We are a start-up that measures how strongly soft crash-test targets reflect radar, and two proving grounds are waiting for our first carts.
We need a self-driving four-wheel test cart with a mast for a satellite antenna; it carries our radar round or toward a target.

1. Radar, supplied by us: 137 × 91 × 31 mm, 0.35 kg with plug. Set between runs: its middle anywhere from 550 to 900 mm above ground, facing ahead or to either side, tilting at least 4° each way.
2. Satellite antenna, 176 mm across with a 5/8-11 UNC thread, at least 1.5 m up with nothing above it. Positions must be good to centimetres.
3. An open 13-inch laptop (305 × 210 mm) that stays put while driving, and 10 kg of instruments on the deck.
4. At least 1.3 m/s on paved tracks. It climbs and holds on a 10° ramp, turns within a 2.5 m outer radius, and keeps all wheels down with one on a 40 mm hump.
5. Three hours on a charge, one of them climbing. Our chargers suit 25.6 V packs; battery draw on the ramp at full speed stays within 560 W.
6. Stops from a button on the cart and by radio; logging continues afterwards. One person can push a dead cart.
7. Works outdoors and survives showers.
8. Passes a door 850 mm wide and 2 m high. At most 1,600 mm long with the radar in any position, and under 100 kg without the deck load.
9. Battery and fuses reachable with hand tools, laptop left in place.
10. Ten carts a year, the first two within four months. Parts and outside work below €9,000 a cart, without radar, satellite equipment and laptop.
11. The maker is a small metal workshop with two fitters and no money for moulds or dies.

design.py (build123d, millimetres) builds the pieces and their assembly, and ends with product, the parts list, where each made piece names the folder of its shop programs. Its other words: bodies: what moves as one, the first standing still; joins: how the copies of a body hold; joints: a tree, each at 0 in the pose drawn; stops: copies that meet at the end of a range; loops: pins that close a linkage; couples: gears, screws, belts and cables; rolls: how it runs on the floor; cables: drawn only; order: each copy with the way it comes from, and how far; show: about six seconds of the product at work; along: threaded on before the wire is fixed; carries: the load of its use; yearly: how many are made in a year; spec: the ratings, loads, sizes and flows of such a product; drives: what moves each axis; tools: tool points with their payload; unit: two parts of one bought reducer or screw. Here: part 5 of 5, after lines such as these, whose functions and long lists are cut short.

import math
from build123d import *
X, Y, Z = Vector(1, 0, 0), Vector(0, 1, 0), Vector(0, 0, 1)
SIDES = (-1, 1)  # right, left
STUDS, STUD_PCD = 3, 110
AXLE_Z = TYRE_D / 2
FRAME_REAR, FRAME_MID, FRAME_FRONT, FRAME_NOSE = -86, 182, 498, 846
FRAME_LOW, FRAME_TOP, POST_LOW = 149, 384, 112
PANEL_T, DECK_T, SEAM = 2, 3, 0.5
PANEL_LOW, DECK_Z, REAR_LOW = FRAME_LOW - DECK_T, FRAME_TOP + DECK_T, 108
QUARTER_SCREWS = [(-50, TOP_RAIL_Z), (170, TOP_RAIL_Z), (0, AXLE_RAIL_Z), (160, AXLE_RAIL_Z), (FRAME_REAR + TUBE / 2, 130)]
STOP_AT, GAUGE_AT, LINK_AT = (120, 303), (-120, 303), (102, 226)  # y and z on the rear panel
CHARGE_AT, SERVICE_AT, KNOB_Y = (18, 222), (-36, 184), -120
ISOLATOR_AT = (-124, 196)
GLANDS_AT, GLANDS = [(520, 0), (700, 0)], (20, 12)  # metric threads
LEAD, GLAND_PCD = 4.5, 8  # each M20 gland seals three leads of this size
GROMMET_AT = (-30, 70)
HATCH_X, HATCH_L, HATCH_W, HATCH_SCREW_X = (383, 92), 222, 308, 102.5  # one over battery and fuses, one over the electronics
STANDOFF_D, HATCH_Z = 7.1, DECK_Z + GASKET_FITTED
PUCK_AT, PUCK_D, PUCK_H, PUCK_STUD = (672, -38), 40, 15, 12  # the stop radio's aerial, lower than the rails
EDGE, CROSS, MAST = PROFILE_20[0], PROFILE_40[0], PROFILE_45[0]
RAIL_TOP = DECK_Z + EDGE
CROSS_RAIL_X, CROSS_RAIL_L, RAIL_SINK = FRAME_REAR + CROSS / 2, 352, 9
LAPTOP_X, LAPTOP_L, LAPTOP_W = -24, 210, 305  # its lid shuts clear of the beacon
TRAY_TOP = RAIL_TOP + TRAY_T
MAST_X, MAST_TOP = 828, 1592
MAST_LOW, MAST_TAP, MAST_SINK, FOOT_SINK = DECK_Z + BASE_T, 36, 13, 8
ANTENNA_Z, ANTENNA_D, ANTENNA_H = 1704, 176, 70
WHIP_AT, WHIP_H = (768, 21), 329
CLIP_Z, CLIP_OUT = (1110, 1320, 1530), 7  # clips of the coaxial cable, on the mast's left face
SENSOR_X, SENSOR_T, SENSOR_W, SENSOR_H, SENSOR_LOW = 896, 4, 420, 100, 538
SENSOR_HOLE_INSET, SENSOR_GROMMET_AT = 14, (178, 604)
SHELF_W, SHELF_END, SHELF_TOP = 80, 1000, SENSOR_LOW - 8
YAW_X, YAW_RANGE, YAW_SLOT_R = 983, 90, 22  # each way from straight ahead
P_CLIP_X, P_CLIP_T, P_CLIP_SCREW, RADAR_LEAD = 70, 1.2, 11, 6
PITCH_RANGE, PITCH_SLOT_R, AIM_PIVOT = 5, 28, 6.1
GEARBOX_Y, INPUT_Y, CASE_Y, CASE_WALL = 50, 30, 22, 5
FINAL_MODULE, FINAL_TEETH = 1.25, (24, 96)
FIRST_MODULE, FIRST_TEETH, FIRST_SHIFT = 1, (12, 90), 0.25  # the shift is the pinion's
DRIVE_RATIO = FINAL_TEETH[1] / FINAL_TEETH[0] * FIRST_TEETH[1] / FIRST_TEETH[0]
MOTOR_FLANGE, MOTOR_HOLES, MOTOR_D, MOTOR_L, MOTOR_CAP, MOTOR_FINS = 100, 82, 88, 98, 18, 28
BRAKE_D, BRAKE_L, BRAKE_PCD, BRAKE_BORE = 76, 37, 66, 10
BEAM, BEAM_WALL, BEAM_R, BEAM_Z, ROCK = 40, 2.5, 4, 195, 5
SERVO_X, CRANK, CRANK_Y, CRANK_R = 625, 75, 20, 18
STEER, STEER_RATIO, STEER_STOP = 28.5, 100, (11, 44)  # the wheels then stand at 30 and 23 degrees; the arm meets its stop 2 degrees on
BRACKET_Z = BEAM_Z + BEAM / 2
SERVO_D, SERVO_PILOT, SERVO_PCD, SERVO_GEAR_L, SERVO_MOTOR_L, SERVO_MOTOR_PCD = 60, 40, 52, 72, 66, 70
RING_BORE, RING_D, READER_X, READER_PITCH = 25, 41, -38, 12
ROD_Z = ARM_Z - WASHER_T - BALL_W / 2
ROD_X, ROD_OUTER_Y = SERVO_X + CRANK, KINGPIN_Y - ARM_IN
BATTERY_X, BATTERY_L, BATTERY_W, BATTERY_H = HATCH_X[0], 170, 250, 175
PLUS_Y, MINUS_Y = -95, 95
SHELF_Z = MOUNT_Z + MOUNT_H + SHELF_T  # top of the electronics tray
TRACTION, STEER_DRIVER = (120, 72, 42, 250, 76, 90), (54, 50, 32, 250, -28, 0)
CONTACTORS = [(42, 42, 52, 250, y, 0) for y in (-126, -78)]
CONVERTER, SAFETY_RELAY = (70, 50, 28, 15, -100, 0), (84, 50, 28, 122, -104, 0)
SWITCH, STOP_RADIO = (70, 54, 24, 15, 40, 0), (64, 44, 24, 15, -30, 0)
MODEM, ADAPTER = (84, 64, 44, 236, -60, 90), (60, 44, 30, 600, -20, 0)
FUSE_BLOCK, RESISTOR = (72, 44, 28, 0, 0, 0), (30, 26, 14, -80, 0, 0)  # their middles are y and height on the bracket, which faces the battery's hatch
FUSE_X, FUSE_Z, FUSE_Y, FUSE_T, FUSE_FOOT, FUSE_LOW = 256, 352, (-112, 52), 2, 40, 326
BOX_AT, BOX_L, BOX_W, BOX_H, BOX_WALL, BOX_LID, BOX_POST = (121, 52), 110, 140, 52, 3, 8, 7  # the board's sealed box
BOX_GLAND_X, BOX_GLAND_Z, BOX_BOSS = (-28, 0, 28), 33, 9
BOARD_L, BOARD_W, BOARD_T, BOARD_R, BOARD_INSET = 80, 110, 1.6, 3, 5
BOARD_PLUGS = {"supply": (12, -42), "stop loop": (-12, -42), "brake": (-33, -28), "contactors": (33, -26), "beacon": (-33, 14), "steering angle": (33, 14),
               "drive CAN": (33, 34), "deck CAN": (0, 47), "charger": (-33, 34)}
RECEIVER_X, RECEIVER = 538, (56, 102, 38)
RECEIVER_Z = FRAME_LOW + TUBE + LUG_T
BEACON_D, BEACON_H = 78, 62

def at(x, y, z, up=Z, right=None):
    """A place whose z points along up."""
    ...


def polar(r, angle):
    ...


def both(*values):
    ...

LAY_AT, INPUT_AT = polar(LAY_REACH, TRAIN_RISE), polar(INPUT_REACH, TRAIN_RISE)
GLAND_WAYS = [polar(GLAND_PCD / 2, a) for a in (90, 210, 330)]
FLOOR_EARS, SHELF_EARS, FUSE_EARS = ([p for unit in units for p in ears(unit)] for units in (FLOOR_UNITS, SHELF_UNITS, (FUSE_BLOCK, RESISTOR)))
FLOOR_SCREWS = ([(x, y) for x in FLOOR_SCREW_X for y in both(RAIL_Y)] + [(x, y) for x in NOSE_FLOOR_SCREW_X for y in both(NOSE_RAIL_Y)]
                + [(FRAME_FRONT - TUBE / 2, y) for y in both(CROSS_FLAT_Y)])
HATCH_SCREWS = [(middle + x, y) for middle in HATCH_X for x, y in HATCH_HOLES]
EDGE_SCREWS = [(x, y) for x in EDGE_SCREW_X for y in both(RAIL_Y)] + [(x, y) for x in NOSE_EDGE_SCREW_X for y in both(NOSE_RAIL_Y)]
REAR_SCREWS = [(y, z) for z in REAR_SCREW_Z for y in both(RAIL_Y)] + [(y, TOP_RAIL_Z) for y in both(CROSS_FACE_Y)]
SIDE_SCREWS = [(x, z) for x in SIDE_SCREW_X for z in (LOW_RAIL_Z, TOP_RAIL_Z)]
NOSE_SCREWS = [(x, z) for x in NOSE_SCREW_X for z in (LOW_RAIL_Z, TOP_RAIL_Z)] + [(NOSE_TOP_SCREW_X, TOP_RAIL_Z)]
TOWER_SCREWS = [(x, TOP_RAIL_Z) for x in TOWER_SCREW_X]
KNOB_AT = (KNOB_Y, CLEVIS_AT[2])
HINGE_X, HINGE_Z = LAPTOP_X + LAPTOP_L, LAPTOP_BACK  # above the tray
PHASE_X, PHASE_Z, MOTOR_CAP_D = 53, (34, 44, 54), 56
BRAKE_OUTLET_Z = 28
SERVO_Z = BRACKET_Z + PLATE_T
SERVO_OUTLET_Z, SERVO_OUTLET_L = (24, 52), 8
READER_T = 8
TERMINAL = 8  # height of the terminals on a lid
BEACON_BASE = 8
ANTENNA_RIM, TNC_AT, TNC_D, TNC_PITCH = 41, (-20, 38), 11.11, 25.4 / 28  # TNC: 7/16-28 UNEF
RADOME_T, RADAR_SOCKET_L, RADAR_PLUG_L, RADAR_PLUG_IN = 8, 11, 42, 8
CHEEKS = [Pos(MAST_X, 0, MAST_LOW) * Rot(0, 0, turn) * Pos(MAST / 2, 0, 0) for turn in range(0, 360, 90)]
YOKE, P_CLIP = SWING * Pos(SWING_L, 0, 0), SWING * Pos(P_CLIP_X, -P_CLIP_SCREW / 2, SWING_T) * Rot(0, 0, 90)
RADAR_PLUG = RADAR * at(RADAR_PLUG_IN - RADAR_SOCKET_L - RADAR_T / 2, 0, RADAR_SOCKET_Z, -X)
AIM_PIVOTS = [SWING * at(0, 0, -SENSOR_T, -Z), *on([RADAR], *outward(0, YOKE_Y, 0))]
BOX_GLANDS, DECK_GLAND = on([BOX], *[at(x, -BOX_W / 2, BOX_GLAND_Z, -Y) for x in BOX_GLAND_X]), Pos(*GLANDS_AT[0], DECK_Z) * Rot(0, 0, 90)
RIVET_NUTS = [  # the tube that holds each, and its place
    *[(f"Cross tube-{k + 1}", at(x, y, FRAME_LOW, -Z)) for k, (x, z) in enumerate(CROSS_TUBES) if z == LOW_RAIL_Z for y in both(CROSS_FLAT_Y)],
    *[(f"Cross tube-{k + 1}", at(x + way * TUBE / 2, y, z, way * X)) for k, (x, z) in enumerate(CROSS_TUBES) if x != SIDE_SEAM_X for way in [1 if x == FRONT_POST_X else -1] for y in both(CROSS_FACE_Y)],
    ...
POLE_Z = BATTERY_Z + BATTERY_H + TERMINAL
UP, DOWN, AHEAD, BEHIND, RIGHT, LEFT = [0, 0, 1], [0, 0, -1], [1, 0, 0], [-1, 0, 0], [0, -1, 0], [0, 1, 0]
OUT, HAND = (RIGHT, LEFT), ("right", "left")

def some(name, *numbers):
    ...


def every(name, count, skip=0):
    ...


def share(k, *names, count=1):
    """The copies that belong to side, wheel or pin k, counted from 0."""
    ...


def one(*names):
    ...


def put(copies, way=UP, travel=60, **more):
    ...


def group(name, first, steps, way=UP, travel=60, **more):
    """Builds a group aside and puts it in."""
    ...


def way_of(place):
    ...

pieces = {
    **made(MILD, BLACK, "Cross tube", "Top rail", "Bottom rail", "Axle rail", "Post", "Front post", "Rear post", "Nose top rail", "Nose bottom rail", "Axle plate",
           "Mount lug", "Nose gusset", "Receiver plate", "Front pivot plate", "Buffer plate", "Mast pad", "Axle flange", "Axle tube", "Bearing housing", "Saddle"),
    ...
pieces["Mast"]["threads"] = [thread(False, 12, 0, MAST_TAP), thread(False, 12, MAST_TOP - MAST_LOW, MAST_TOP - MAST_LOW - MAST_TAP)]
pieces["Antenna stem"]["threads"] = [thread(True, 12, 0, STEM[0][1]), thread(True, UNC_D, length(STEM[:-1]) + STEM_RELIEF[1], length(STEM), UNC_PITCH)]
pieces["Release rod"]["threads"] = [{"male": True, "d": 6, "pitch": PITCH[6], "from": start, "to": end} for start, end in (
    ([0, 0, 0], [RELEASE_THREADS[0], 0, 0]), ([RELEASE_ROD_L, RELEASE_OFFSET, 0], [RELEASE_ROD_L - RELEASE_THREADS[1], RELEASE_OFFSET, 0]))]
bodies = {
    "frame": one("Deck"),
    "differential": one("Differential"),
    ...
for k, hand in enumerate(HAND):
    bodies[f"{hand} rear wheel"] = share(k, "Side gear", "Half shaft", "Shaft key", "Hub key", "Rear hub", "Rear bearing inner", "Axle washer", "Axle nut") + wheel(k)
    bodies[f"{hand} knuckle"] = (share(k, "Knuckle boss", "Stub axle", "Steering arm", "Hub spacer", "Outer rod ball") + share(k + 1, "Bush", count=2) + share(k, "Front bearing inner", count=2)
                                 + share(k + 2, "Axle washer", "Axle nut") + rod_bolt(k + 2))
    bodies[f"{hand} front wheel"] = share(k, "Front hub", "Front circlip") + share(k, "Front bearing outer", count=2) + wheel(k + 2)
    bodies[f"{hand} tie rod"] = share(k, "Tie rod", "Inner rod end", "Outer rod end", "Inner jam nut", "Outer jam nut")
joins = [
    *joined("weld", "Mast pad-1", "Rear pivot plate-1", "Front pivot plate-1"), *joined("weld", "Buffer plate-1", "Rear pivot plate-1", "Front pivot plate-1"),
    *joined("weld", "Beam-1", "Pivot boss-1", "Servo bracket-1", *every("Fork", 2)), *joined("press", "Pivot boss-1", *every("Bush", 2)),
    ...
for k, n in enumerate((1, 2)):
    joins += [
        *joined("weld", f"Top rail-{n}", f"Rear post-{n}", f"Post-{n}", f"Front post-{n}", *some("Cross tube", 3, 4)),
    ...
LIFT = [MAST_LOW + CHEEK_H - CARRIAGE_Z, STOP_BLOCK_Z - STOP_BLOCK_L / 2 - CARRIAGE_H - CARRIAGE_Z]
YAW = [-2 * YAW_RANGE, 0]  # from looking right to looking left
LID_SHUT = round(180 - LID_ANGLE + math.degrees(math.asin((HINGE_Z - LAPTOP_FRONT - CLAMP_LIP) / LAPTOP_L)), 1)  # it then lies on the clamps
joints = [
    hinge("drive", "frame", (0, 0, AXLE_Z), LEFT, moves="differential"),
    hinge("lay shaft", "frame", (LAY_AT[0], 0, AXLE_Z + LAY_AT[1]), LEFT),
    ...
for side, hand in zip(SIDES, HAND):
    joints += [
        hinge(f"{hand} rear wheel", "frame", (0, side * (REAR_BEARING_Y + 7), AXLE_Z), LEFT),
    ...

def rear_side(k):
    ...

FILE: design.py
def front_side(k):
    out, hand, n = OUT[k], HAND[k], 2 * k + 1
    return [
        *group(f"{hand} knuckle", share(k, "Knuckle boss"), [
            put(share(k, "Stub axle"), out, 10), put(share(k, "Steering arm"), BEHIND, 10), put(some("Bush", n + 2), DOWN, 20), put(some("Bush", n + 3), UP, 20),
            put(share(k + 2, "Rod end bolt"), UP, 45)], out, 50),
        put(share(k + 1, "Thrust washer"), AHEAD, 40), put(share(k + 1, "Kingpin"), UP, 115), put(share(k + 1, "Kingpin nut"), DOWN, 25),
        *group(f"{hand} front hub", share(k, "Front hub"), [
            put(some("Front bearing outer", n) + some("Front bearing inner", n), out, 70), put(share(k, "Hub spacer"), out, 60),
            put(some("Front bearing outer", n + 1) + some("Front bearing inner", n + 1), out, 30), put(share(k, "Front circlip"), out, 15), put(share(k + 2, "Wheel stud", count=STUDS), OUT[1 - k], 30)], out, 90),
        put(share(k + 2, "Axle washer"), out, 30), put(share(k + 2, "Axle nut"), out, 30),
    ]


def tie_rod(k):
    return group(f"{HAND[k]} tie rod", share(k, "Tie rod"), [
        put(share(k, "Inner jam nut"), OUT[1 - k], 25), put(share(k, "Inner rod end", "Inner rod ball"), OUT[1 - k], 20), put(share(k, "Outer jam nut"), OUT[k], 25),
        put(share(k, "Outer rod end", "Outer rod ball"), OUT[k], 20), put(some("Rod end washer", k + 1, k + 3), UP, 10)], DOWN, 90) + [put(some("Rod end nut", k + 1, k + 3), DOWN, 20)]


def side_panels(k):
    return [put(share(k, "Quarter panel"), UP, 290), put(share(k, "Side panel"), OUT[k], 100), put(share(k, "Side screw", count=len(QUARTER_SCREWS + SIDE_SCREWS)), OUT[k], 15),
            put(share(k, "Nose panel"), UP, 250), put(share(k, "Nose screw", count=len(NOSE_SCREWS + TOWER_SCREWS)), OUT[k], 15)]


def aim_fixing(k):
    way = way_of(AIM_PIVOTS[k])
    return [put(share(k, "Pivot washer", "Aim washer"), way, 10), put(share(k, "Pivot screw", "Aim clamp screw"), way, 15)]


order = [
    {"put": one("Cross tube")}, put(every("Bottom rail", 2)), put(every("Front post", 2)), put(some("Cross tube", 2), DOWN), put(every("Nose bottom rail", 2)), put(every("Post", 4)),
    put(every("Axle rail", 2), BEHIND), put(every("Rear post", 2), BEHIND), put(every("Axle plate", 2), DOWN, 120), put(every("Top rail", 2)), put(every("Cross tube", 3, 2)), put(every("Nose top rail", 2)),
    put(every("Mount lug", 4) + one("Receiver plate"), UP, 30), put(every("Nose gusset", 2), AHEAD, 40),
    put(one("Rear pivot plate", "Front pivot plate"), DOWN, 150), put(one("Buffer plate"), DOWN, 80), put(one("Mast pad")), put(every("Axle buffer", 2), DOWN, 20),
    *[put([f"Rivet nut-{n}" for n, (tube, place) in enumerate(RIVET_NUTS, 1) if way_of(place) == way], way, 20) for way in (UP, DOWN, AHEAD, BEHIND, RIGHT, LEFT)],
    put(every("Tube insert", 2), DOWN, 20), *[put(share(k, "Tube plug", count=2), way, 20) for k, way in enumerate((BEHIND, AHEAD))],

    *group("transaxle", one("Gearbox case", "Differential", "Lay shaft", "Input shaft") + every("Side gear", 2), [
        put(one("Drive stator", "Drive rotor"), LEFT, 40), put(every("Motor screw", 4), LEFT, 25), put(one("Brake key"), UP, 10),
        put(one("Brake body", "Brake lever", "Brake armature", "Brake disc"), RIGHT, 40), put(every("Brake screw", 3), RIGHT, 55), *rear_side(0), *rear_side(1)], DOWN, 160),
    put(every("U-bolt", 4), DOWN, 90), put(every("U-bolt nut", 8), UP, 20),
    *group("release rod", one("Release rod"), [put(one("Release jam nut"), AHEAD, 20), put(one("Release clevis"), AHEAD, 15)], BEHIND, 30),
    put(one("Clevis screw"), RIGHT, 25), put(one("Clevis nut"), LEFT, 12),

    *group("front axle", one("Beam"), [
        put(one("Pivot boss"), AHEAD), put(some("Fork", 1), RIGHT, 20), put(some("Fork", 2), LEFT, 20), put(one("Servo bracket"), UP, 20), put(some("Bush", 1), BEHIND, 20), put(some("Bush", 2), AHEAD, 20),
        put(every("Steering stop screw", 2), UP, 45), put(every("Stop sleeve", 2), DOWN, 40), put(every("Steering stop nut", 2), DOWN, 20), *front_side(0), *front_side(1)], DOWN, 220),
    put(one("Thrust washer"), DOWN), put(one("Kingpin"), BEHIND, 125), put(one("Kingpin nut"), AHEAD, 22),
    *group("servo", one("Steering gearbox", "Steering output", "Steering sun"), [
        put(one("Steering stator", "Steering rotor"), UP, 25), put(every("Servo motor screw", 4), UP, 20), put(one("Servo key"), LEFT, 10)], UP, 210),
    put(every("Servo screw", 4), DOWN, 20),
    *group("centre arm", one("Centre arm"), [put(one("Encoder ring", "Encoder head"), UP, 15), put(every("Rod end bolt", 2), UP, 45)], DOWN, 70),
    put(every("Encoder screw", 2), DOWN, 15), put(one("Arm washer"), DOWN, 10), put(one("Arm screw"), DOWN, 15), *tie_rod(0), *tie_rod(1),

    put(every("Receiver pin", 2), UP, 15), put(one("Receiver"), UP, 220), put(every("Receiver screw", 4), UP, 15),
    *group("floor", one("Floor"), [put(every("Floor unit nut", len(FLOOR_EARS)) + every("Strap nut", 4), DOWN, 10), put(one("Traction driver", "Steering driver") + every("Contactor", 2)),
                                   put(every("Floor unit screw", len(FLOOR_EARS)), UP, 12)], DOWN, 90),
    put(every("Floor screw", len(FLOOR_SCREWS)), DOWN, 15), put(one("Belly pan"), DOWN), put(every("Pan screw", 2) + every("Rear pan screw", 2), DOWN, 20),
    put(one("Battery tray"), UP, 250), put(every("Strap rod", 4), UP, 30), put(every("Tray nut", 4), UP, 200), put(every("Rubber mount", 4), UP, 15),
    *group("electronics", one("Electronics tray"), [
        put(every("Tray unit nut", len(SHELF_EARS)), DOWN, 15), put(one("Converter", "Safety relay", "Network switch", "Stop radio", "Board box")),
        put(every("Tray unit screw", len(SHELF_EARS)), UP, 12), put(every("Box screw", 4), DOWN, 12), put(one("Control board")), put(every("Board screw", 4), UP, 12),
        put(every("Box gland", 3), RIGHT, 15), put(every("Box gland nut", 3), LEFT, 10), put(one("Box lid"), UP, 15), put(every("Lid screw", 4), UP, 20)], UP, 140),
    put(every("Mount nut", 4), UP, 15),

    *group("rear panel", one("Rear panel"), [
        put(one("Stop guard", "Isolator", "Isolator knob", "Link socket", "Charge socket", "Service socket", "Release grommet"), BEHIND, 25), put(one("Battery gauge", "Gauge face"), BEHIND, 40), put(one("Stop button", "Stop button head"), BEHIND, 55),
        put(every("Panel nut", 3) + one("Gauge nut", "Charge socket nut", "Service socket nut"), AHEAD, 35), put(one("Stop contacts", "Isolator contacts"), AHEAD, 20), put(one("Link plug"), BEHIND, 20)], BEHIND),
    put(every("Rear panel screw", len(REAR_SCREWS)), BEHIND, 15), put(one("Release knob"), BEHIND, 15),
    put(one("Tower cover"), AHEAD, 110), *side_panels(0), *side_panels(1), put(every("Front screw", 4), AHEAD, 15),
    *group("deck", one("Deck"), [
        put(every("Deck unit nut", 2, 2) + every("Standoff", len(HATCH_SCREWS)), DOWN, 10), put(one("Deck grommet", "Cable gland", "Coax gland", "Stop aerial", "CAN adapter"), UP, 15),
        put(one("Gland nut", "Coax gland nut", "Stop aerial nut"), DOWN, 15), put(every("Deck unit screw", 2, 2), UP, 12),
        *group("fuses", one("Fuse bracket"), [
            put(every("Bracket nut", 4), BEHIND, 10), put(every("Bracket nut", 2, 4), DOWN, 10), put(one("Fuse block", "Precharge resistor"), AHEAD, 20), put(every("Bracket screw", 4), AHEAD, 12)], DOWN, 20),
        put(every("Bracket screw", 2, 4), UP, 12)], UP, 80),
    put(every("Edge rail", 2) + every("Nose edge rail", 2)), put(every("Hammer nut", 4, 4), AHEAD, 180), put(every("Rail screw", len(EDGE_SCREWS)), UP, 40), put(every("Edge rail cap", 4), AHEAD, 10),
    put(every("Hammer nut", 2), BEHIND, 180), put(every("Hammer nut", 2, 2), BEHIND, 80),
    *group("cross rail", one("Cross rail"), [put(one("Slot nut M8"), LEFT, 200), put(one("Beacon base", "Beacon lens"), UP, 15), put(some("Cross rail cap", 1), RIGHT, 10), put(some("Cross rail cap", 2), LEFT, 10)]),
    put(every("Cross rail screw", 2), UP, 75),

    *group("mast", one("Mast base"), [
        put(one("Mast")), put(one("Mast screw"), DOWN), put(some("Slot nut M6", 1, 3, 5, 7), UP, 1180), put(some("Slot nut M6", 2, 4, 6, 8), UP, 1140),
        *[step for k, cheek in enumerate(CHEEKS) for way in [way_of(cheek * at(0, 0, 0, X))] for step in (put(share(k, "Foot cheek"), way, 20), put(share(k, "Cheek screw", count=2), way, 30))],
        put(every("Foot screw", 8), DOWN, 35)]),
    put(every("Base washer", 4), UP, 10), put(every("Base screw", 4), UP, 40), put(one("Whip aerial"), UP, 20), put(some("Slot nut M8", 2), UP, 1000),
    *group("carriage", one("Carriage"), [put(one("Slider"), BEHIND, 15), put(every("Slider screw", 2), AHEAD, 55), put(one("Carriage jaw"), RIGHT, 15), put(every("Jaw screw", 2), RIGHT, 20)], UP, 1010),
    put(one("Lever washer"), RIGHT, 10), put(one("Lever screw", "Lever handle"), RIGHT, 30), put(some("Slot nut M6", 9), UP, 500), put(one("Stop block"), AHEAD, 15), put(one("Stop block screw"), AHEAD, 25),
    *[put(share(k, "Mast clip"), UP, MAST_TOP - z + 10) for k, z in enumerate(CLIP_Z)],
    put(one("Mast cap"), UP, 20),
    *group("stem", one("Antenna stem"), [put(one("Stem nut"), DOWN), put(one("Stem washer"), DOWN)]), put(one("Antenna base", "Antenna radome"), UP, 25), put(one("Antenna plug"), DOWN, 12),
    put(one("Sensor plate"), AHEAD, 20), put(every("Plate screw", 2), AHEAD, 20), put(one("Plate grommet"), AHEAD, 15),
    *group("yoke", one("Radar arm"), [put(one("Radar yoke"), LEFT, 15), put(every("Yoke screw", 2), LEFT, 15), put(one("Arm clip"), UP, 10), put(one("Arm clip screw"), UP, 15)], UP, 20),
    *aim_fixing(0), put(one("Radar", "Radar radome"), LEFT, 50), *aim_fixing(1), *aim_fixing(2), put(one("Radar plug"), RIGHT, 20),

    put(one("Battery"), UP, 270), *[step for k in range(2) for step in group(f"strap {k + 1}", share(k, "Battery strap"), [put(share(k, "Battery pad"), DOWN, 25)], UP, 100)],
    put(every("Strap lock nut", 4), UP, 15), put(one("Main fuse", "Minus lug")), put(one("Plus screw", "Minus screw"), UP, 20),
    *[step for k in range(2) for step in group(f"hatch {k + 1}", share(k, "Hatch"), [put(share(k, "Hatch gasket"), DOWN, 10)], UP, 80)], put(every("Hatch screw", len(HATCH_SCREWS)), UP, 30),
    put(every("Lashing strap", 2), UP, 30), put(every("Lashing washer", 4), UP, 10), put(every("Lashing screw", 4), UP, 15),
    *group("laptop tray", one("Laptop tray"), [put(every("Deck unit nut", 2), DOWN, 10), put(one("Radio modem"), UP, 15), put(every("Deck unit screw", 2), UP, 12)], UP, 30),
    put(every("Tray washer", 2), UP, 10), put(every("Tray screw", 2), UP, 10),
    {"put": one("Laptop base", "Laptop keys", "Laptop lid", "Laptop screen"), "path": [[0, 0, 6], [0, -330, 0]]},
    put(every("Laptop clamp", 2), UP, 40), put(every("Clamp washer", 2), UP, 10), put(every("Clamp screw", 2), UP, 45),
    *[step for k in range(4) for step in (put(share(k, "Rim", "Tyre"), OUT[k % 2], 110), put(share(k, "Wheel nut", count=STUDS), OUT[k % 2], 20))],
]


def cable(d, start, *route, finish="black rubber"):
    """start and the last of route are the directions at the two ends; a name in route is the body of the points after it."""
    body, spots = "frame", []
    for item in route[:-1]:
        if isinstance(item, str):
            body = item
        else:
            spots.append((body, Vector(item)))
    legs = [(b[1] - a[1]).normalized() for a, b in zip(spots, spots[1:])]
    ways = [Vector(start), *[a + b for a, b in zip(legs, legs[1:])], Vector(route[-1])]
    return {"d": d, "finish": finish, "through": [[body, [round(v, 1) for v in spot], [round(v, 3) for v in way.normalized()]] for (body, spot), way in zip(spots, ways)]}


def terminal(unit, base, x, y, high=TERMINAL):
    """A point on a unit's terminals, from the unit's middle."""
    return unit[3] + x, unit[4] + y, base + unit[2] + high


def strip_terminal(unit, y):
    """A point under the terminal strip of a unit on the fuse bracket."""
    return FUSE_X + unit[2] / 2, unit[3] + y, FUSE_Z - unit[1] / 2 - TERMINAL


def fuse_outlet(y):
    return BATTERY_X - 35, PLUS_Y + y, POLE_Z + 10


def board_plug(name):
    return BOX_AT[0] + BOARD_PLUGS[name][0], BOX_AT[1] + BOARD_PLUGS[name][1], SHELF_Z + BOX_BOSS + BOARD_T


def through_gland(gland, way):
    """Outward through one of its three ways."""
    return [(gland * Pos(*GLAND_WAYS[way], z)).position for z in (-9, -8, GLANDS[0] + 7, GLANDS[0] + 8)]


def behind_panel(spot, depth, y=0, z=0):
    return FRAME_REAR - PANEL_T + depth, spot[0] + y, spot[1] + z


def receiver_plug(x, y):
    return RECEIVER_X + x, y, RECEIVER_Z + RECEIVER[2] + TERMINAL


def servo_outlet(k):
    return SERVO_X - SERVO_D / 2 - SERVO_OUTLET_L, 0, SERVO_Z + SERVO_GEAR_L + SERVO_OUTLET_Z[k]


def through_deck(spot, high):
    return [(*spot, z) for z in (FRAME_TOP - 8, FRAME_TOP - 6, DECK_Z + high - 1, DECK_Z + high)]


def past_battery(side, z):
    """The way between battery and side panel, which leaves the hatch free; the cables are tied to the posts at its ends."""
    return [(x, side * y, z) for x, y in ((305, 160), (425, 164), (468, 141), (484, 104), (496, 66))]


RED, MOTOR_X, MOTOR_Z, (FIRST, SECOND) = "red rubber", INPUT_AT[0], AXLE_Z + INPUT_AT[1], CONTACTORS
MINUS_LUG, MAST_CLIP = (BATTERY_X - 20.7, MINUS_Y, POLE_Z + 3.4), [(MAST_X, MAST / 2 + CLIP_OUT, z + dz) for z in CLIP_Z for dz in both(8)]
COIL = [(797 + 0.4 * x, 46 + 1.2 * k, 1002 + z) for k in range(13) for x, z in [polar(58, -60 * k)]][::-1]

# Rails
#   25.6 V, 40 A fuse: battery > isolator > first contactor > second contactor > traction driver (21 A, set to 32 A peak)
#     10 mm2 to the traction driver; every other core that only this fuse guards is 4 mm2, which bears 45 A
#     precharge: 47 ohm across the second contactor, which closes a second after the first (0.55 A at most)
#   25.6 V, switched, 10 A on the fuse block's separate way: steering driver (5 A, set to 8 A peak)
#   25.6 V, 2 to 5 A a way: isolator > fuse block > converter, control board, safety relay (and through it the stop radio), gauge
#   29 V, 10 A, 15 A fuse of its own on the battery's pole: charging socket; it charges with the isolator off, and feeds nothing behind it
#   12 V, 1.5 A, isolated and limited to 2.5 A: converter > network switch, receiver (and through it the correction radio), CAN adapter (and through it the radar)
#   5 V, 0.1 A: the control board's regulator > microcontroller and transceivers
# Loads and inputs
#   drive motor: traction driver, three phase leads of 6 mm2; its Hall sensors and encoder: traction driver, encoder cable
#   steering motor and its encoder: steering driver, motor cable and encoder cable; the ring encoder on the centre arm: control board, SSI cable
#   stop button and stop radio: two channels, in series in each, to the safety relay, which checks them for shorts and starts again only from the radio's start key
#   first contactor (4 W): the relay's first output; second contactor (4 W) and brake (15 W): its second; the control board switches their minus, and the beacon's
#   both contactors' mirror contacts: the relay's feedback input, so a welded one blocks the next start
#   charger's plug and the brake release's switch: the board's inhibit input, which holds contactors and brake coil off
#   satellite antenna: receiver, coaxial cable up the mast; whip aerial: correction radio; puck aerial: stop radio; radar: CAN adapter; there is no fan
cables = [
    cable(7, BEHIND, fuse_outlet(-8), (290, -122, 342), (235, -145, 280), (170, -124, 222), (40, -114, 210), behind_panel(ISOLATOR_AT, 44, 10, 10), BEHIND, finish=RED),  # main fuse to isolator
    cable(7, AHEAD, behind_panel(ISOLATOR_AT, 44, -6, 10), (90, -133, 210), terminal(FIRST, FRAME_LOW, -17, 0, 4), AHEAD, finish=RED),  # isolator to the first contactor
    cable(7, LEFT, terminal(FIRST, FRAME_LOW, 11, 6, 4), terminal(SECOND, FRAME_LOW, 11, -6, 4), LEFT, finish=RED),  # on to the second
    cable(7, UP, terminal(SECOND, FRAME_LOW, -11, 2), (232, -25, 252), terminal(TRACTION, FRAME_LOW, -24, -46), DOWN, finish=RED),  # on to the traction driver
    cable(7, BEHIND, MINUS_LUG, (299, 90, 342), (270, 66, 290), (274, 34, 240), terminal(TRACTION, FRAME_LOW, 26, -46), DOWN),  # battery minus to traction driver
    cable(8, UP, terminal(TRACTION, FRAME_LOW, 13, -46), strip_terminal(FUSE_BLOCK, 27), UP),  # switched plus to the fuse block's separate way, and minus to its bar
    cable(6, DOWN, strip_terminal(FUSE_BLOCK, 16), terminal(STEER_DRIVER, FRAME_LOW, 16, 14), DOWN),  # on to the steering driver
    cable(4, UP, terminal(FIRST, FRAME_LOW, -11, 0), (266, -78, 273), strip_terminal(FUSE_BLOCK, -29), UP, finish=RED),  # isolator's plus to the fuse block
    cable(4, UP, terminal(SECOND, FRAME_LOW, 11, 0), strip_terminal(RESISTOR, 6), UP, finish=RED),  # precharge
    cable(4, UP, terminal(SECOND, FRAME_LOW, -11, -4), strip_terminal(RESISTOR, -6), UP, finish=RED),
    cable(4, AHEAD, behind_panel(CHARGE_AT, 12, -4, -2), (-48, -20, 232), (-20, -70, 250), (100, -99, 255), (189, -102, 258), (238, -103, 300), (295, -99, 340), fuse_outlet(8), AHEAD,
          finish=RED),  # charging socket to its own fuse on the battery
    cable(4, AHEAD, behind_panel(CHARGE_AT, 12, 4, -2), (-40, 20, 250), (100, 14, 254), (235, 8, 270), strip_terminal(FUSE_BLOCK, 7), UP),  # its minus
    cable(5, DOWN, strip_terminal(FUSE_BLOCK, -15), (240, -40, 295), (190, -85, 330), (85, -105, 336), terminal(CONVERTER, SHELF_Z, 26, -6), DOWN),  # fuse block to converter
    cable(4, DOWN, strip_terminal(FUSE_BLOCK, -8), (232, -33, 301), (184, -75, 340), (59, -120, 346), (-21, -124, 323), behind_panel(GAUGE_AT, 30), BEHIND),  # gauge
    cable(4, DOWN, strip_terminal(FUSE_BLOCK, -22), (235, -55, 299), (186, -100, 325), terminal(SAFETY_RELAY, SHELF_Z, 32, -4), DOWN),  # fuse block to safety relay
    cable(LEAD, DOWN, strip_terminal(FUSE_BLOCK, 0), (235, -25, 290), (170, -70, 282), (135, -66, 290), *through_gland(BOX_GLANDS[1], 2)[::-1], (129, 4, 291), board_plug("supply"), DOWN),  # fuse block to control board
    cable(5, AHEAD, behind_panel(STOP_AT, 47, -5), (10, 95, 312), (44, 15, 328), terminal(STOP_RADIO, SHELF_Z, 22, 7), DOWN),  # the stop button's two channels to the stop radio
    cable(6, UP, terminal(STOP_RADIO, SHELF_Z, 22, -6), (62, -75, 334), terminal(SAFETY_RELAY, SHELF_Z, -32, -8), DOWN),  # both channels and the start contact to the safety relay, and the radio's supply
    cable(LEAD, UP, terminal(SAFETY_RELAY, SHELF_Z, -32, 8), (102, -87, 321), (118, -63, 310), *through_gland(BOX_GLANDS[1], 1)[::-1], (113, 4, 291), board_plug("stop loop"), DOWN),  # the safety relay's two outputs
    cable(LEAD, UP, board_plug("contactors"), (153, 16, 294), *through_gland(BOX_GLANDS[2], 2), (170, -66, 296), (215, -100, 270), terminal(FIRST, FRAME_LOW, 3, 14), DOWN),  # coils
    cable(3, UP, terminal(FIRST, FRAME_LOW, -3, 14), (244, -88, 232), terminal(SECOND, FRAME_LOW, -3, 14), DOWN),
    cable(4, UP, terminal(SAFETY_RELAY, SHELF_Z, 32, -15), (194, -131, 322), (240, -140, 250), terminal(FIRST, FRAME_LOW, 0, -14), DOWN),  # mirror contacts
    cable(4, UP, terminal(SAFETY_RELAY, SHELF_Z, 32, 10), (210, -102, 317), (249, -79, 267), terminal(SECOND, FRAME_LOW, 3, -14), DOWN),
    cable(LEAD, UP, board_plug("brake"), (91, 13, 295), *through_gland(BOX_GLANDS[0], 2), (120, -68, 280), (178, -60, 274), (200, -58, 230),
          (MOTOR_X + BRAKE_D / 2 + 6, -INPUT_Y - BRAKE_OUTLET_Z, MOTOR_Z), BEHIND),  # brake and its release switch
    cable(LEAD, UP, board_plug("charger"), (80, 40, 308), *through_gland(BOX_GLANDS[0], 1), (66, -62, 292), (-23, -64, 281), (-45, -24, 254), behind_panel(CHARGE_AT, 12, 0, 4), BEHIND),  # drive inhibit
    cable(LEAD, UP, board_plug("beacon"), (92, 30, 308), *through_gland(BOX_GLANDS[0], 0), (72, -58, 322), (30, -10, 342), (-20, 60, 352), *through_deck(GROMMET_AT, 2), (-52, 68, 402),
          (-100, 56, 400), (-135, 26, 428), (CROSS_RAIL_X - BEACON_D / 2 - 3, 0, RAIL_TOP + CROSS + BEACON_BASE / 2), AHEAD),  # beacon
    cable(LEAD, UP, board_plug("drive CAN"), (158, 45, 307), *through_gland(BOX_GLANDS[2], 1), (172, -58, 308), (201, -11, 300), (225, 90, 260), terminal(TRACTION, FRAME_LOW, 25, 46), DOWN),  # drive CAN
    cable(4, UP, terminal(TRACTION, FRAME_LOW, -4, -46), (246, 8, 220), terminal(STEER_DRIVER, FRAME_LOW, -4, 14), DOWN),  # on to the steering driver
    cable(4, UP, terminal(STEER_DRIVER, FRAME_LOW, -18, -14), (195, -38, 240), (60, -38, 252), (-35, -54, 232), (-55, -44, 196), behind_panel(SERVICE_AT, 12), BEHIND),  # and to the service socket
    cable(5, UP, terminal(TRACTION, FRAME_LOW, -16, 46), (227, 111, 218), (208, 85, 211), (MOTOR_X + PHASE_X + 3, INPUT_Y + PHASE_Z[2], MOTOR_Z), BEHIND, finish="yellow rubber"),  # the drive motor's phases
    cable(5, UP, terminal(TRACTION, FRAME_LOW, -6, 46), (230, 104, 225), (207, 77, 211), (MOTOR_X + PHASE_X + 3, INPUT_Y + PHASE_Z[1], MOTOR_Z), BEHIND, finish="green rubber"),
    cable(5, UP, terminal(TRACTION, FRAME_LOW, 4, 46), (234, 94, 226), (208, 68, 210), (MOTOR_X + PHASE_X + 3, INPUT_Y + PHASE_Z[0], MOTOR_Z), BEHIND, finish="blue rubber"),
    cable(5, AHEAD, (MOTOR_X + MOTOR_CAP_D / 2 + 8, INPUT_Y + MOTOR_L + MOTOR_CAP / 2, MOTOR_Z), (235, 138, 228), terminal(TRACTION, FRAME_LOW, 15, 48), DOWN),  # its encoder and Hall sensors
    cable(7, UP, terminal(STEER_DRIVER, FRAME_LOW, 16, -14), (280, -70, 236), (277, -115, 245), *past_battery(-1, 250), (535, -40, 280), "front axle", servo_outlet(0), AHEAD),  # steering motor
    cable(5, UP, terminal(STEER_DRIVER, FRAME_LOW, 6, 14), (281, 21, 226), (274, 87, 229), *past_battery(1, 240), (530, 40, 290), "front axle", servo_outlet(1), AHEAD),  # its encoder
    cable(LEAD, UP, board_plug("steering angle"), (150, 30, 308), *through_gland(BOX_GLANDS[2], 0), (175, -52, 322), (205, 0, 312), (240, 100, 270), *past_battery(1, 255), (535, 52, 256),
          "front axle", (568, 48, 232), (584, 36, 210), (SERVO_X - RING_D / 2 - 9.2, 14, BRACKET_Z - READER_T / 2), RIGHT),  # ring encoder
    cable(4, UP, terminal(CONVERTER, SHELF_Z, -26, 12), (-20, -25, 324), terminal(SWITCH, SHELF_Z, -20, 0, 3), DOWN),  # 12 V to the network switch
    cable(4, UP, terminal(CONVERTER, SHELF_Z, -26, 0), (50, -134, 340), (190, -140, 325), *past_battery(-1, 275), (516, -36, 256), receiver_plug(-14, -22), DOWN),  # 12 V to the receiver
    cable(LEAD, UP, terminal(CONVERTER, SHELF_Z, -26, -12), (50, -142, 334), (190, -146, 332), *past_battery(-1, 295), (516, -24, 325), *through_gland(DECK_GLAND, 1), (540, -14, 446),
          (580, -24, 456), terminal(ADAPTER, DECK_Z, 0, -4), DOWN),  # 12 V to the adapter
    cable(6, UP, terminal(SWITCH, SHELF_Z, 20, 0, 3), (52, 115, 325), (100, 131, 299), (214, 138, 313), *past_battery(1, 275), (516, 36, 258), receiver_plug(-14, 22), DOWN),  # Ethernet to the receiver
    cable(3, UP, terminal(STOP_RADIO, SHELF_Z, -20, 0), (20, -70, 345), (120, -125, 352), (220, -128, 350), *past_battery(-1, 350), (560, -50, 348), (645, -50, 348),
          (*PUCK_AT, FRAME_TOP - 7), UP),  # stop radio to its aerial
    cable(6, UP, terminal(SWITCH, SHELF_Z, 0, 0, 3), (-10, 58, 323), (-45, 69, 287), (-45, 88, 237), behind_panel(LINK_AT, 16), BEHIND),  # Ethernet to the rear panel
    cable(7, UP, behind_panel(LINK_AT, -20, 0, 32), (-108, 64, 298), (-104, -61, 348), (-108, -164, 378), (-74, -197, 392), (40, -188, 402), (121, -187, 424),
          (150, -LAPTOP_W / 2, TRAY_TOP + 20), LEFT),  # on to the laptop
    cable(LEAD, UP, receiver_plug(14, -22), (530, -8, 320), *through_gland(DECK_GLAND, 0), (521, -10, 476), (502, -20, 520), (463, -20, 547), (399, -20, 557), (345, -22, 542),
          (305, -26, 500), (260, -30, 492), terminal(MODEM, TRAY_TOP, 0, 30), DOWN),  # corrections and supply, receiver to radio
    cable(5, UP, terminal(MODEM, TRAY_TOP, 0, -30), (266, -84, 488), (335, -55, 470), (410, -10, 490), (455, 22, 508), (550, 30, 484), (590, 27, 444), (660, 34, 411),
          (WHIP_AT[0] - 11, WHIP_AT[1], MAST_LOW + 9), AHEAD),  # to the whip aerial
    cable(LEAD, UP, board_plug("deck CAN"), (121, 55, 310), *through_gland(BOX_GLANDS[1], 0), (145, -68, 326), (195, -30, 338), (225, 80, 320), *past_battery(1, 295), (518, 24, 325),
          *through_gland(DECK_GLAND, 2), (495, 14, 446), (425, 22, 458), (400, 22, 495), (410, 20, 541), (386, 18, 565), (365, 12, 543), (398, 2, 508), (438, 0, 454), (485, 20, 424),
          (536, 22, 443), (578, 2, 468), terminal(ADAPTER, DECK_Z, 0, 4), DOWN),  # vehicle CAN to the adapter
    cable(5, AHEAD, (HINGE_X, 60, TRAY_TOP + 18), (300, 50, 432), (356, 42, 499), (372, 42, 556), (410, 42, 586), (440, 42, 556), (462, 48, 470), (505, 44, 428), (550, 10, 456),
          terminal(ADAPTER, DECK_Z, -19, 4), DOWN),  # USB, laptop to adapter
    cable(4, UP, receiver_plug(14, 22), (575, 48, 300), (655, 48, 335), (692, 12, 346), *through_deck(GLANDS_AT[1], 20), (716, 22, 442), (770, 44, 470), (800, 46, 540), (806, 46, 700),
          (812, 52, 880), (819, 60, 980), *COIL[1:-1], *MAST_CLIP[:2], (812, 33, 1215), *MAST_CLIP[2:4], (812, 33, 1425), *MAST_CLIP[4:], (804, 46, 1580), (802, 48, 1630),
          (MAST_X + TNC_AT[0], TNC_AT[1], ANTENNA_Z - 12), UP),  # coaxial, with its spare length coiled on the mast
    # radar, with slack on the deck for the carriage's whole lift; it comes down the yaw axis and stays behind the radar's face
    cable(RADAR_LEAD, UP, terminal(ADAPTER, DECK_Z, 19, 0), (623, 7, 453), (614, 44, 421), (597, 53, 395), (563, 56, 392), (547, 36, 392), (557, 14, 392), (601, 13, 392), (642, 11, 394),
          (670, 3, 413), (684, -3, 455), (680, -4, 484), (641, -7, 507), (629, 9, 542), (663, 22, 551), (695, 20, 496), (740, 56, 484), (790, 100, 505), "carriage", (850, 165, 585),
          *[(SENSOR_X + x, *SENSOR_GROMMET_AT) for x in (-10, 2, 14)], (938, 150, 606), (960, 70, 622), (979, 16, 627), "yoke", *[(YAW_X, 0, SHELF_TOP + z) for z in (66, 56)],
          (985, 17, 553), *[(P_CLIP * Pos(0, y, RADAR_LEAD / 2 + P_CLIP_T)).position for y in (10, 0, -10)], "radar", (RADAR_PLUG * Pos(0, 0, RADAR_PLUG_L)).position, LEFT),
]

product = {
    "name": "Radar cross-section scanning cart",
    "yearly": 10,
    "pieces": pieces,
    "bodies": bodies,
    "joins": joins,
    "joints": joints,

    "stops": [
        {"joint": "axle rock", "at": -ROCK, "between": ["Beam-1", "Axle buffer-1"]}, {"joint": "axle rock", "at": ROCK, "between": ["Beam-1", "Axle buffer-2"]},
        {"joint": "radar height", "at": LIFT[0], "between": ["Carriage-1", "Foot cheek-1"]}, {"joint": "radar height", "at": LIFT[1], "between": ["Carriage-1", "Stop block-1"]},
        *[{"joint": "radar yaw", "at": a, "between": ["Aim clamp screw-1", "Sensor plate-1"]} for a in YAW],
        *[{"joint": "radar pitch", "at": a, "between": ["Aim clamp screw-2", "Radar yoke-1"]} for a in both(PITCH_RANGE)],
        {"joint": "laptop lid", "at": -1, "between": ["Laptop lid-1", "Laptop tray-1"]}, {"joint": "laptop lid", "at": LID_SHUT, "between": ["Laptop lid-1", "Laptop clamp-1"]},
    ],
    "loops": [{"between": [f"{hand} tie rod", f"{hand} knuckle"], "type": "ball", "at": [ROD_X, side * ROD_OUTER_Y, ROD_Z], "axis": UP} for side, hand in zip(SIDES, HAND)]
    + [{"between": ["release rod", "frame"], "type": "slot", "at": [FRAME_REAR - PANEL_T / 2, *KNOB_AT], "axis": RIGHT, "along": AHEAD}],
    "couples": [
        {"follows": "lay shaft", "drive": "drive", "ratio": -FINAL_TEETH[1] / FINAL_TEETH[0], "between": ["Lay shaft-1", "Differential-1"], "unit": True},
        {"follows": "drive rotor", "drive": "lay shaft", "ratio": -FIRST_TEETH[1] / FIRST_TEETH[0], "between": ["Input shaft-1", "Lay shaft-1"], "unit": True},
        *[{"follows": f"{hand} rear wheel", "drive": "drive", "ratio": 1, "between": [f"Side gear-{k + 1}", "Differential-1"], "unit": True} for k, hand in enumerate(HAND)],  # in a bend the differential lets the two differ
        {"follows": "steering rotor", "drive": "steer", "ratio": STEER_RATIO, "between": ["Steering sun-1", "Steering output-1"], "unit": True},
    ],
    "drives": [
        {"joint": "drive", "by": ["Drive stator-1", "Drive rotor-1"], "rated": 40, "peak": 60, "speed": 2500 * 6 / DRIVE_RATIO, "brake": True},
        {"joint": "steer", "by": ["Steering stator-1", "Steering rotor-1"], "rated": 28, "peak": 40, "speed": 3000 * 6 / STEER_RATIO},
    ],
    "tools": [{"on": "Hatch-1", "at": [HATCH_X[0], 0, HATCH_Z + DECK_T], "payload_kg": 10}],
    "rolls": {"along": AHEAD, "wheels": [[f"{hand} {end} wheel", f"Tyre-{2 * e + k + 1}"] for e, end in enumerate(("rear", "front")) for k, hand in enumerate(HAND)], "driven_by": "right rear wheel"},
    "cables": cables,
    "order": order,
    "show": [
        {"move": {"radar height": 320}, "seconds": 1}, {"move": {"steer": STEER, "drive": 180}, "seconds": 1.3, "light": True},
        {"move": {"steer": 0, "drive": 300, "radar yaw": -YAW_RANGE, "radar pitch": -PITCH_RANGE}, "seconds": 1.2}, {"move": {"steer": -STEER, "drive": 480, "radar yaw": YAW[0]}, "seconds": 1.5},
        {"move": {"steer": 0, "drive": 0, "radar yaw": 0, "radar pitch": 0, "radar height": 0}, "seconds": 2},
    ],
    "carries": [{"on": ["Hatch-1"], "newtons": 100}],
    "spec": {"grams": 80000,
             "volts": 25.6, "watts": 560, "run_hours": 3},  # watts on a slope at full speed; on level ground it draws about 130
}
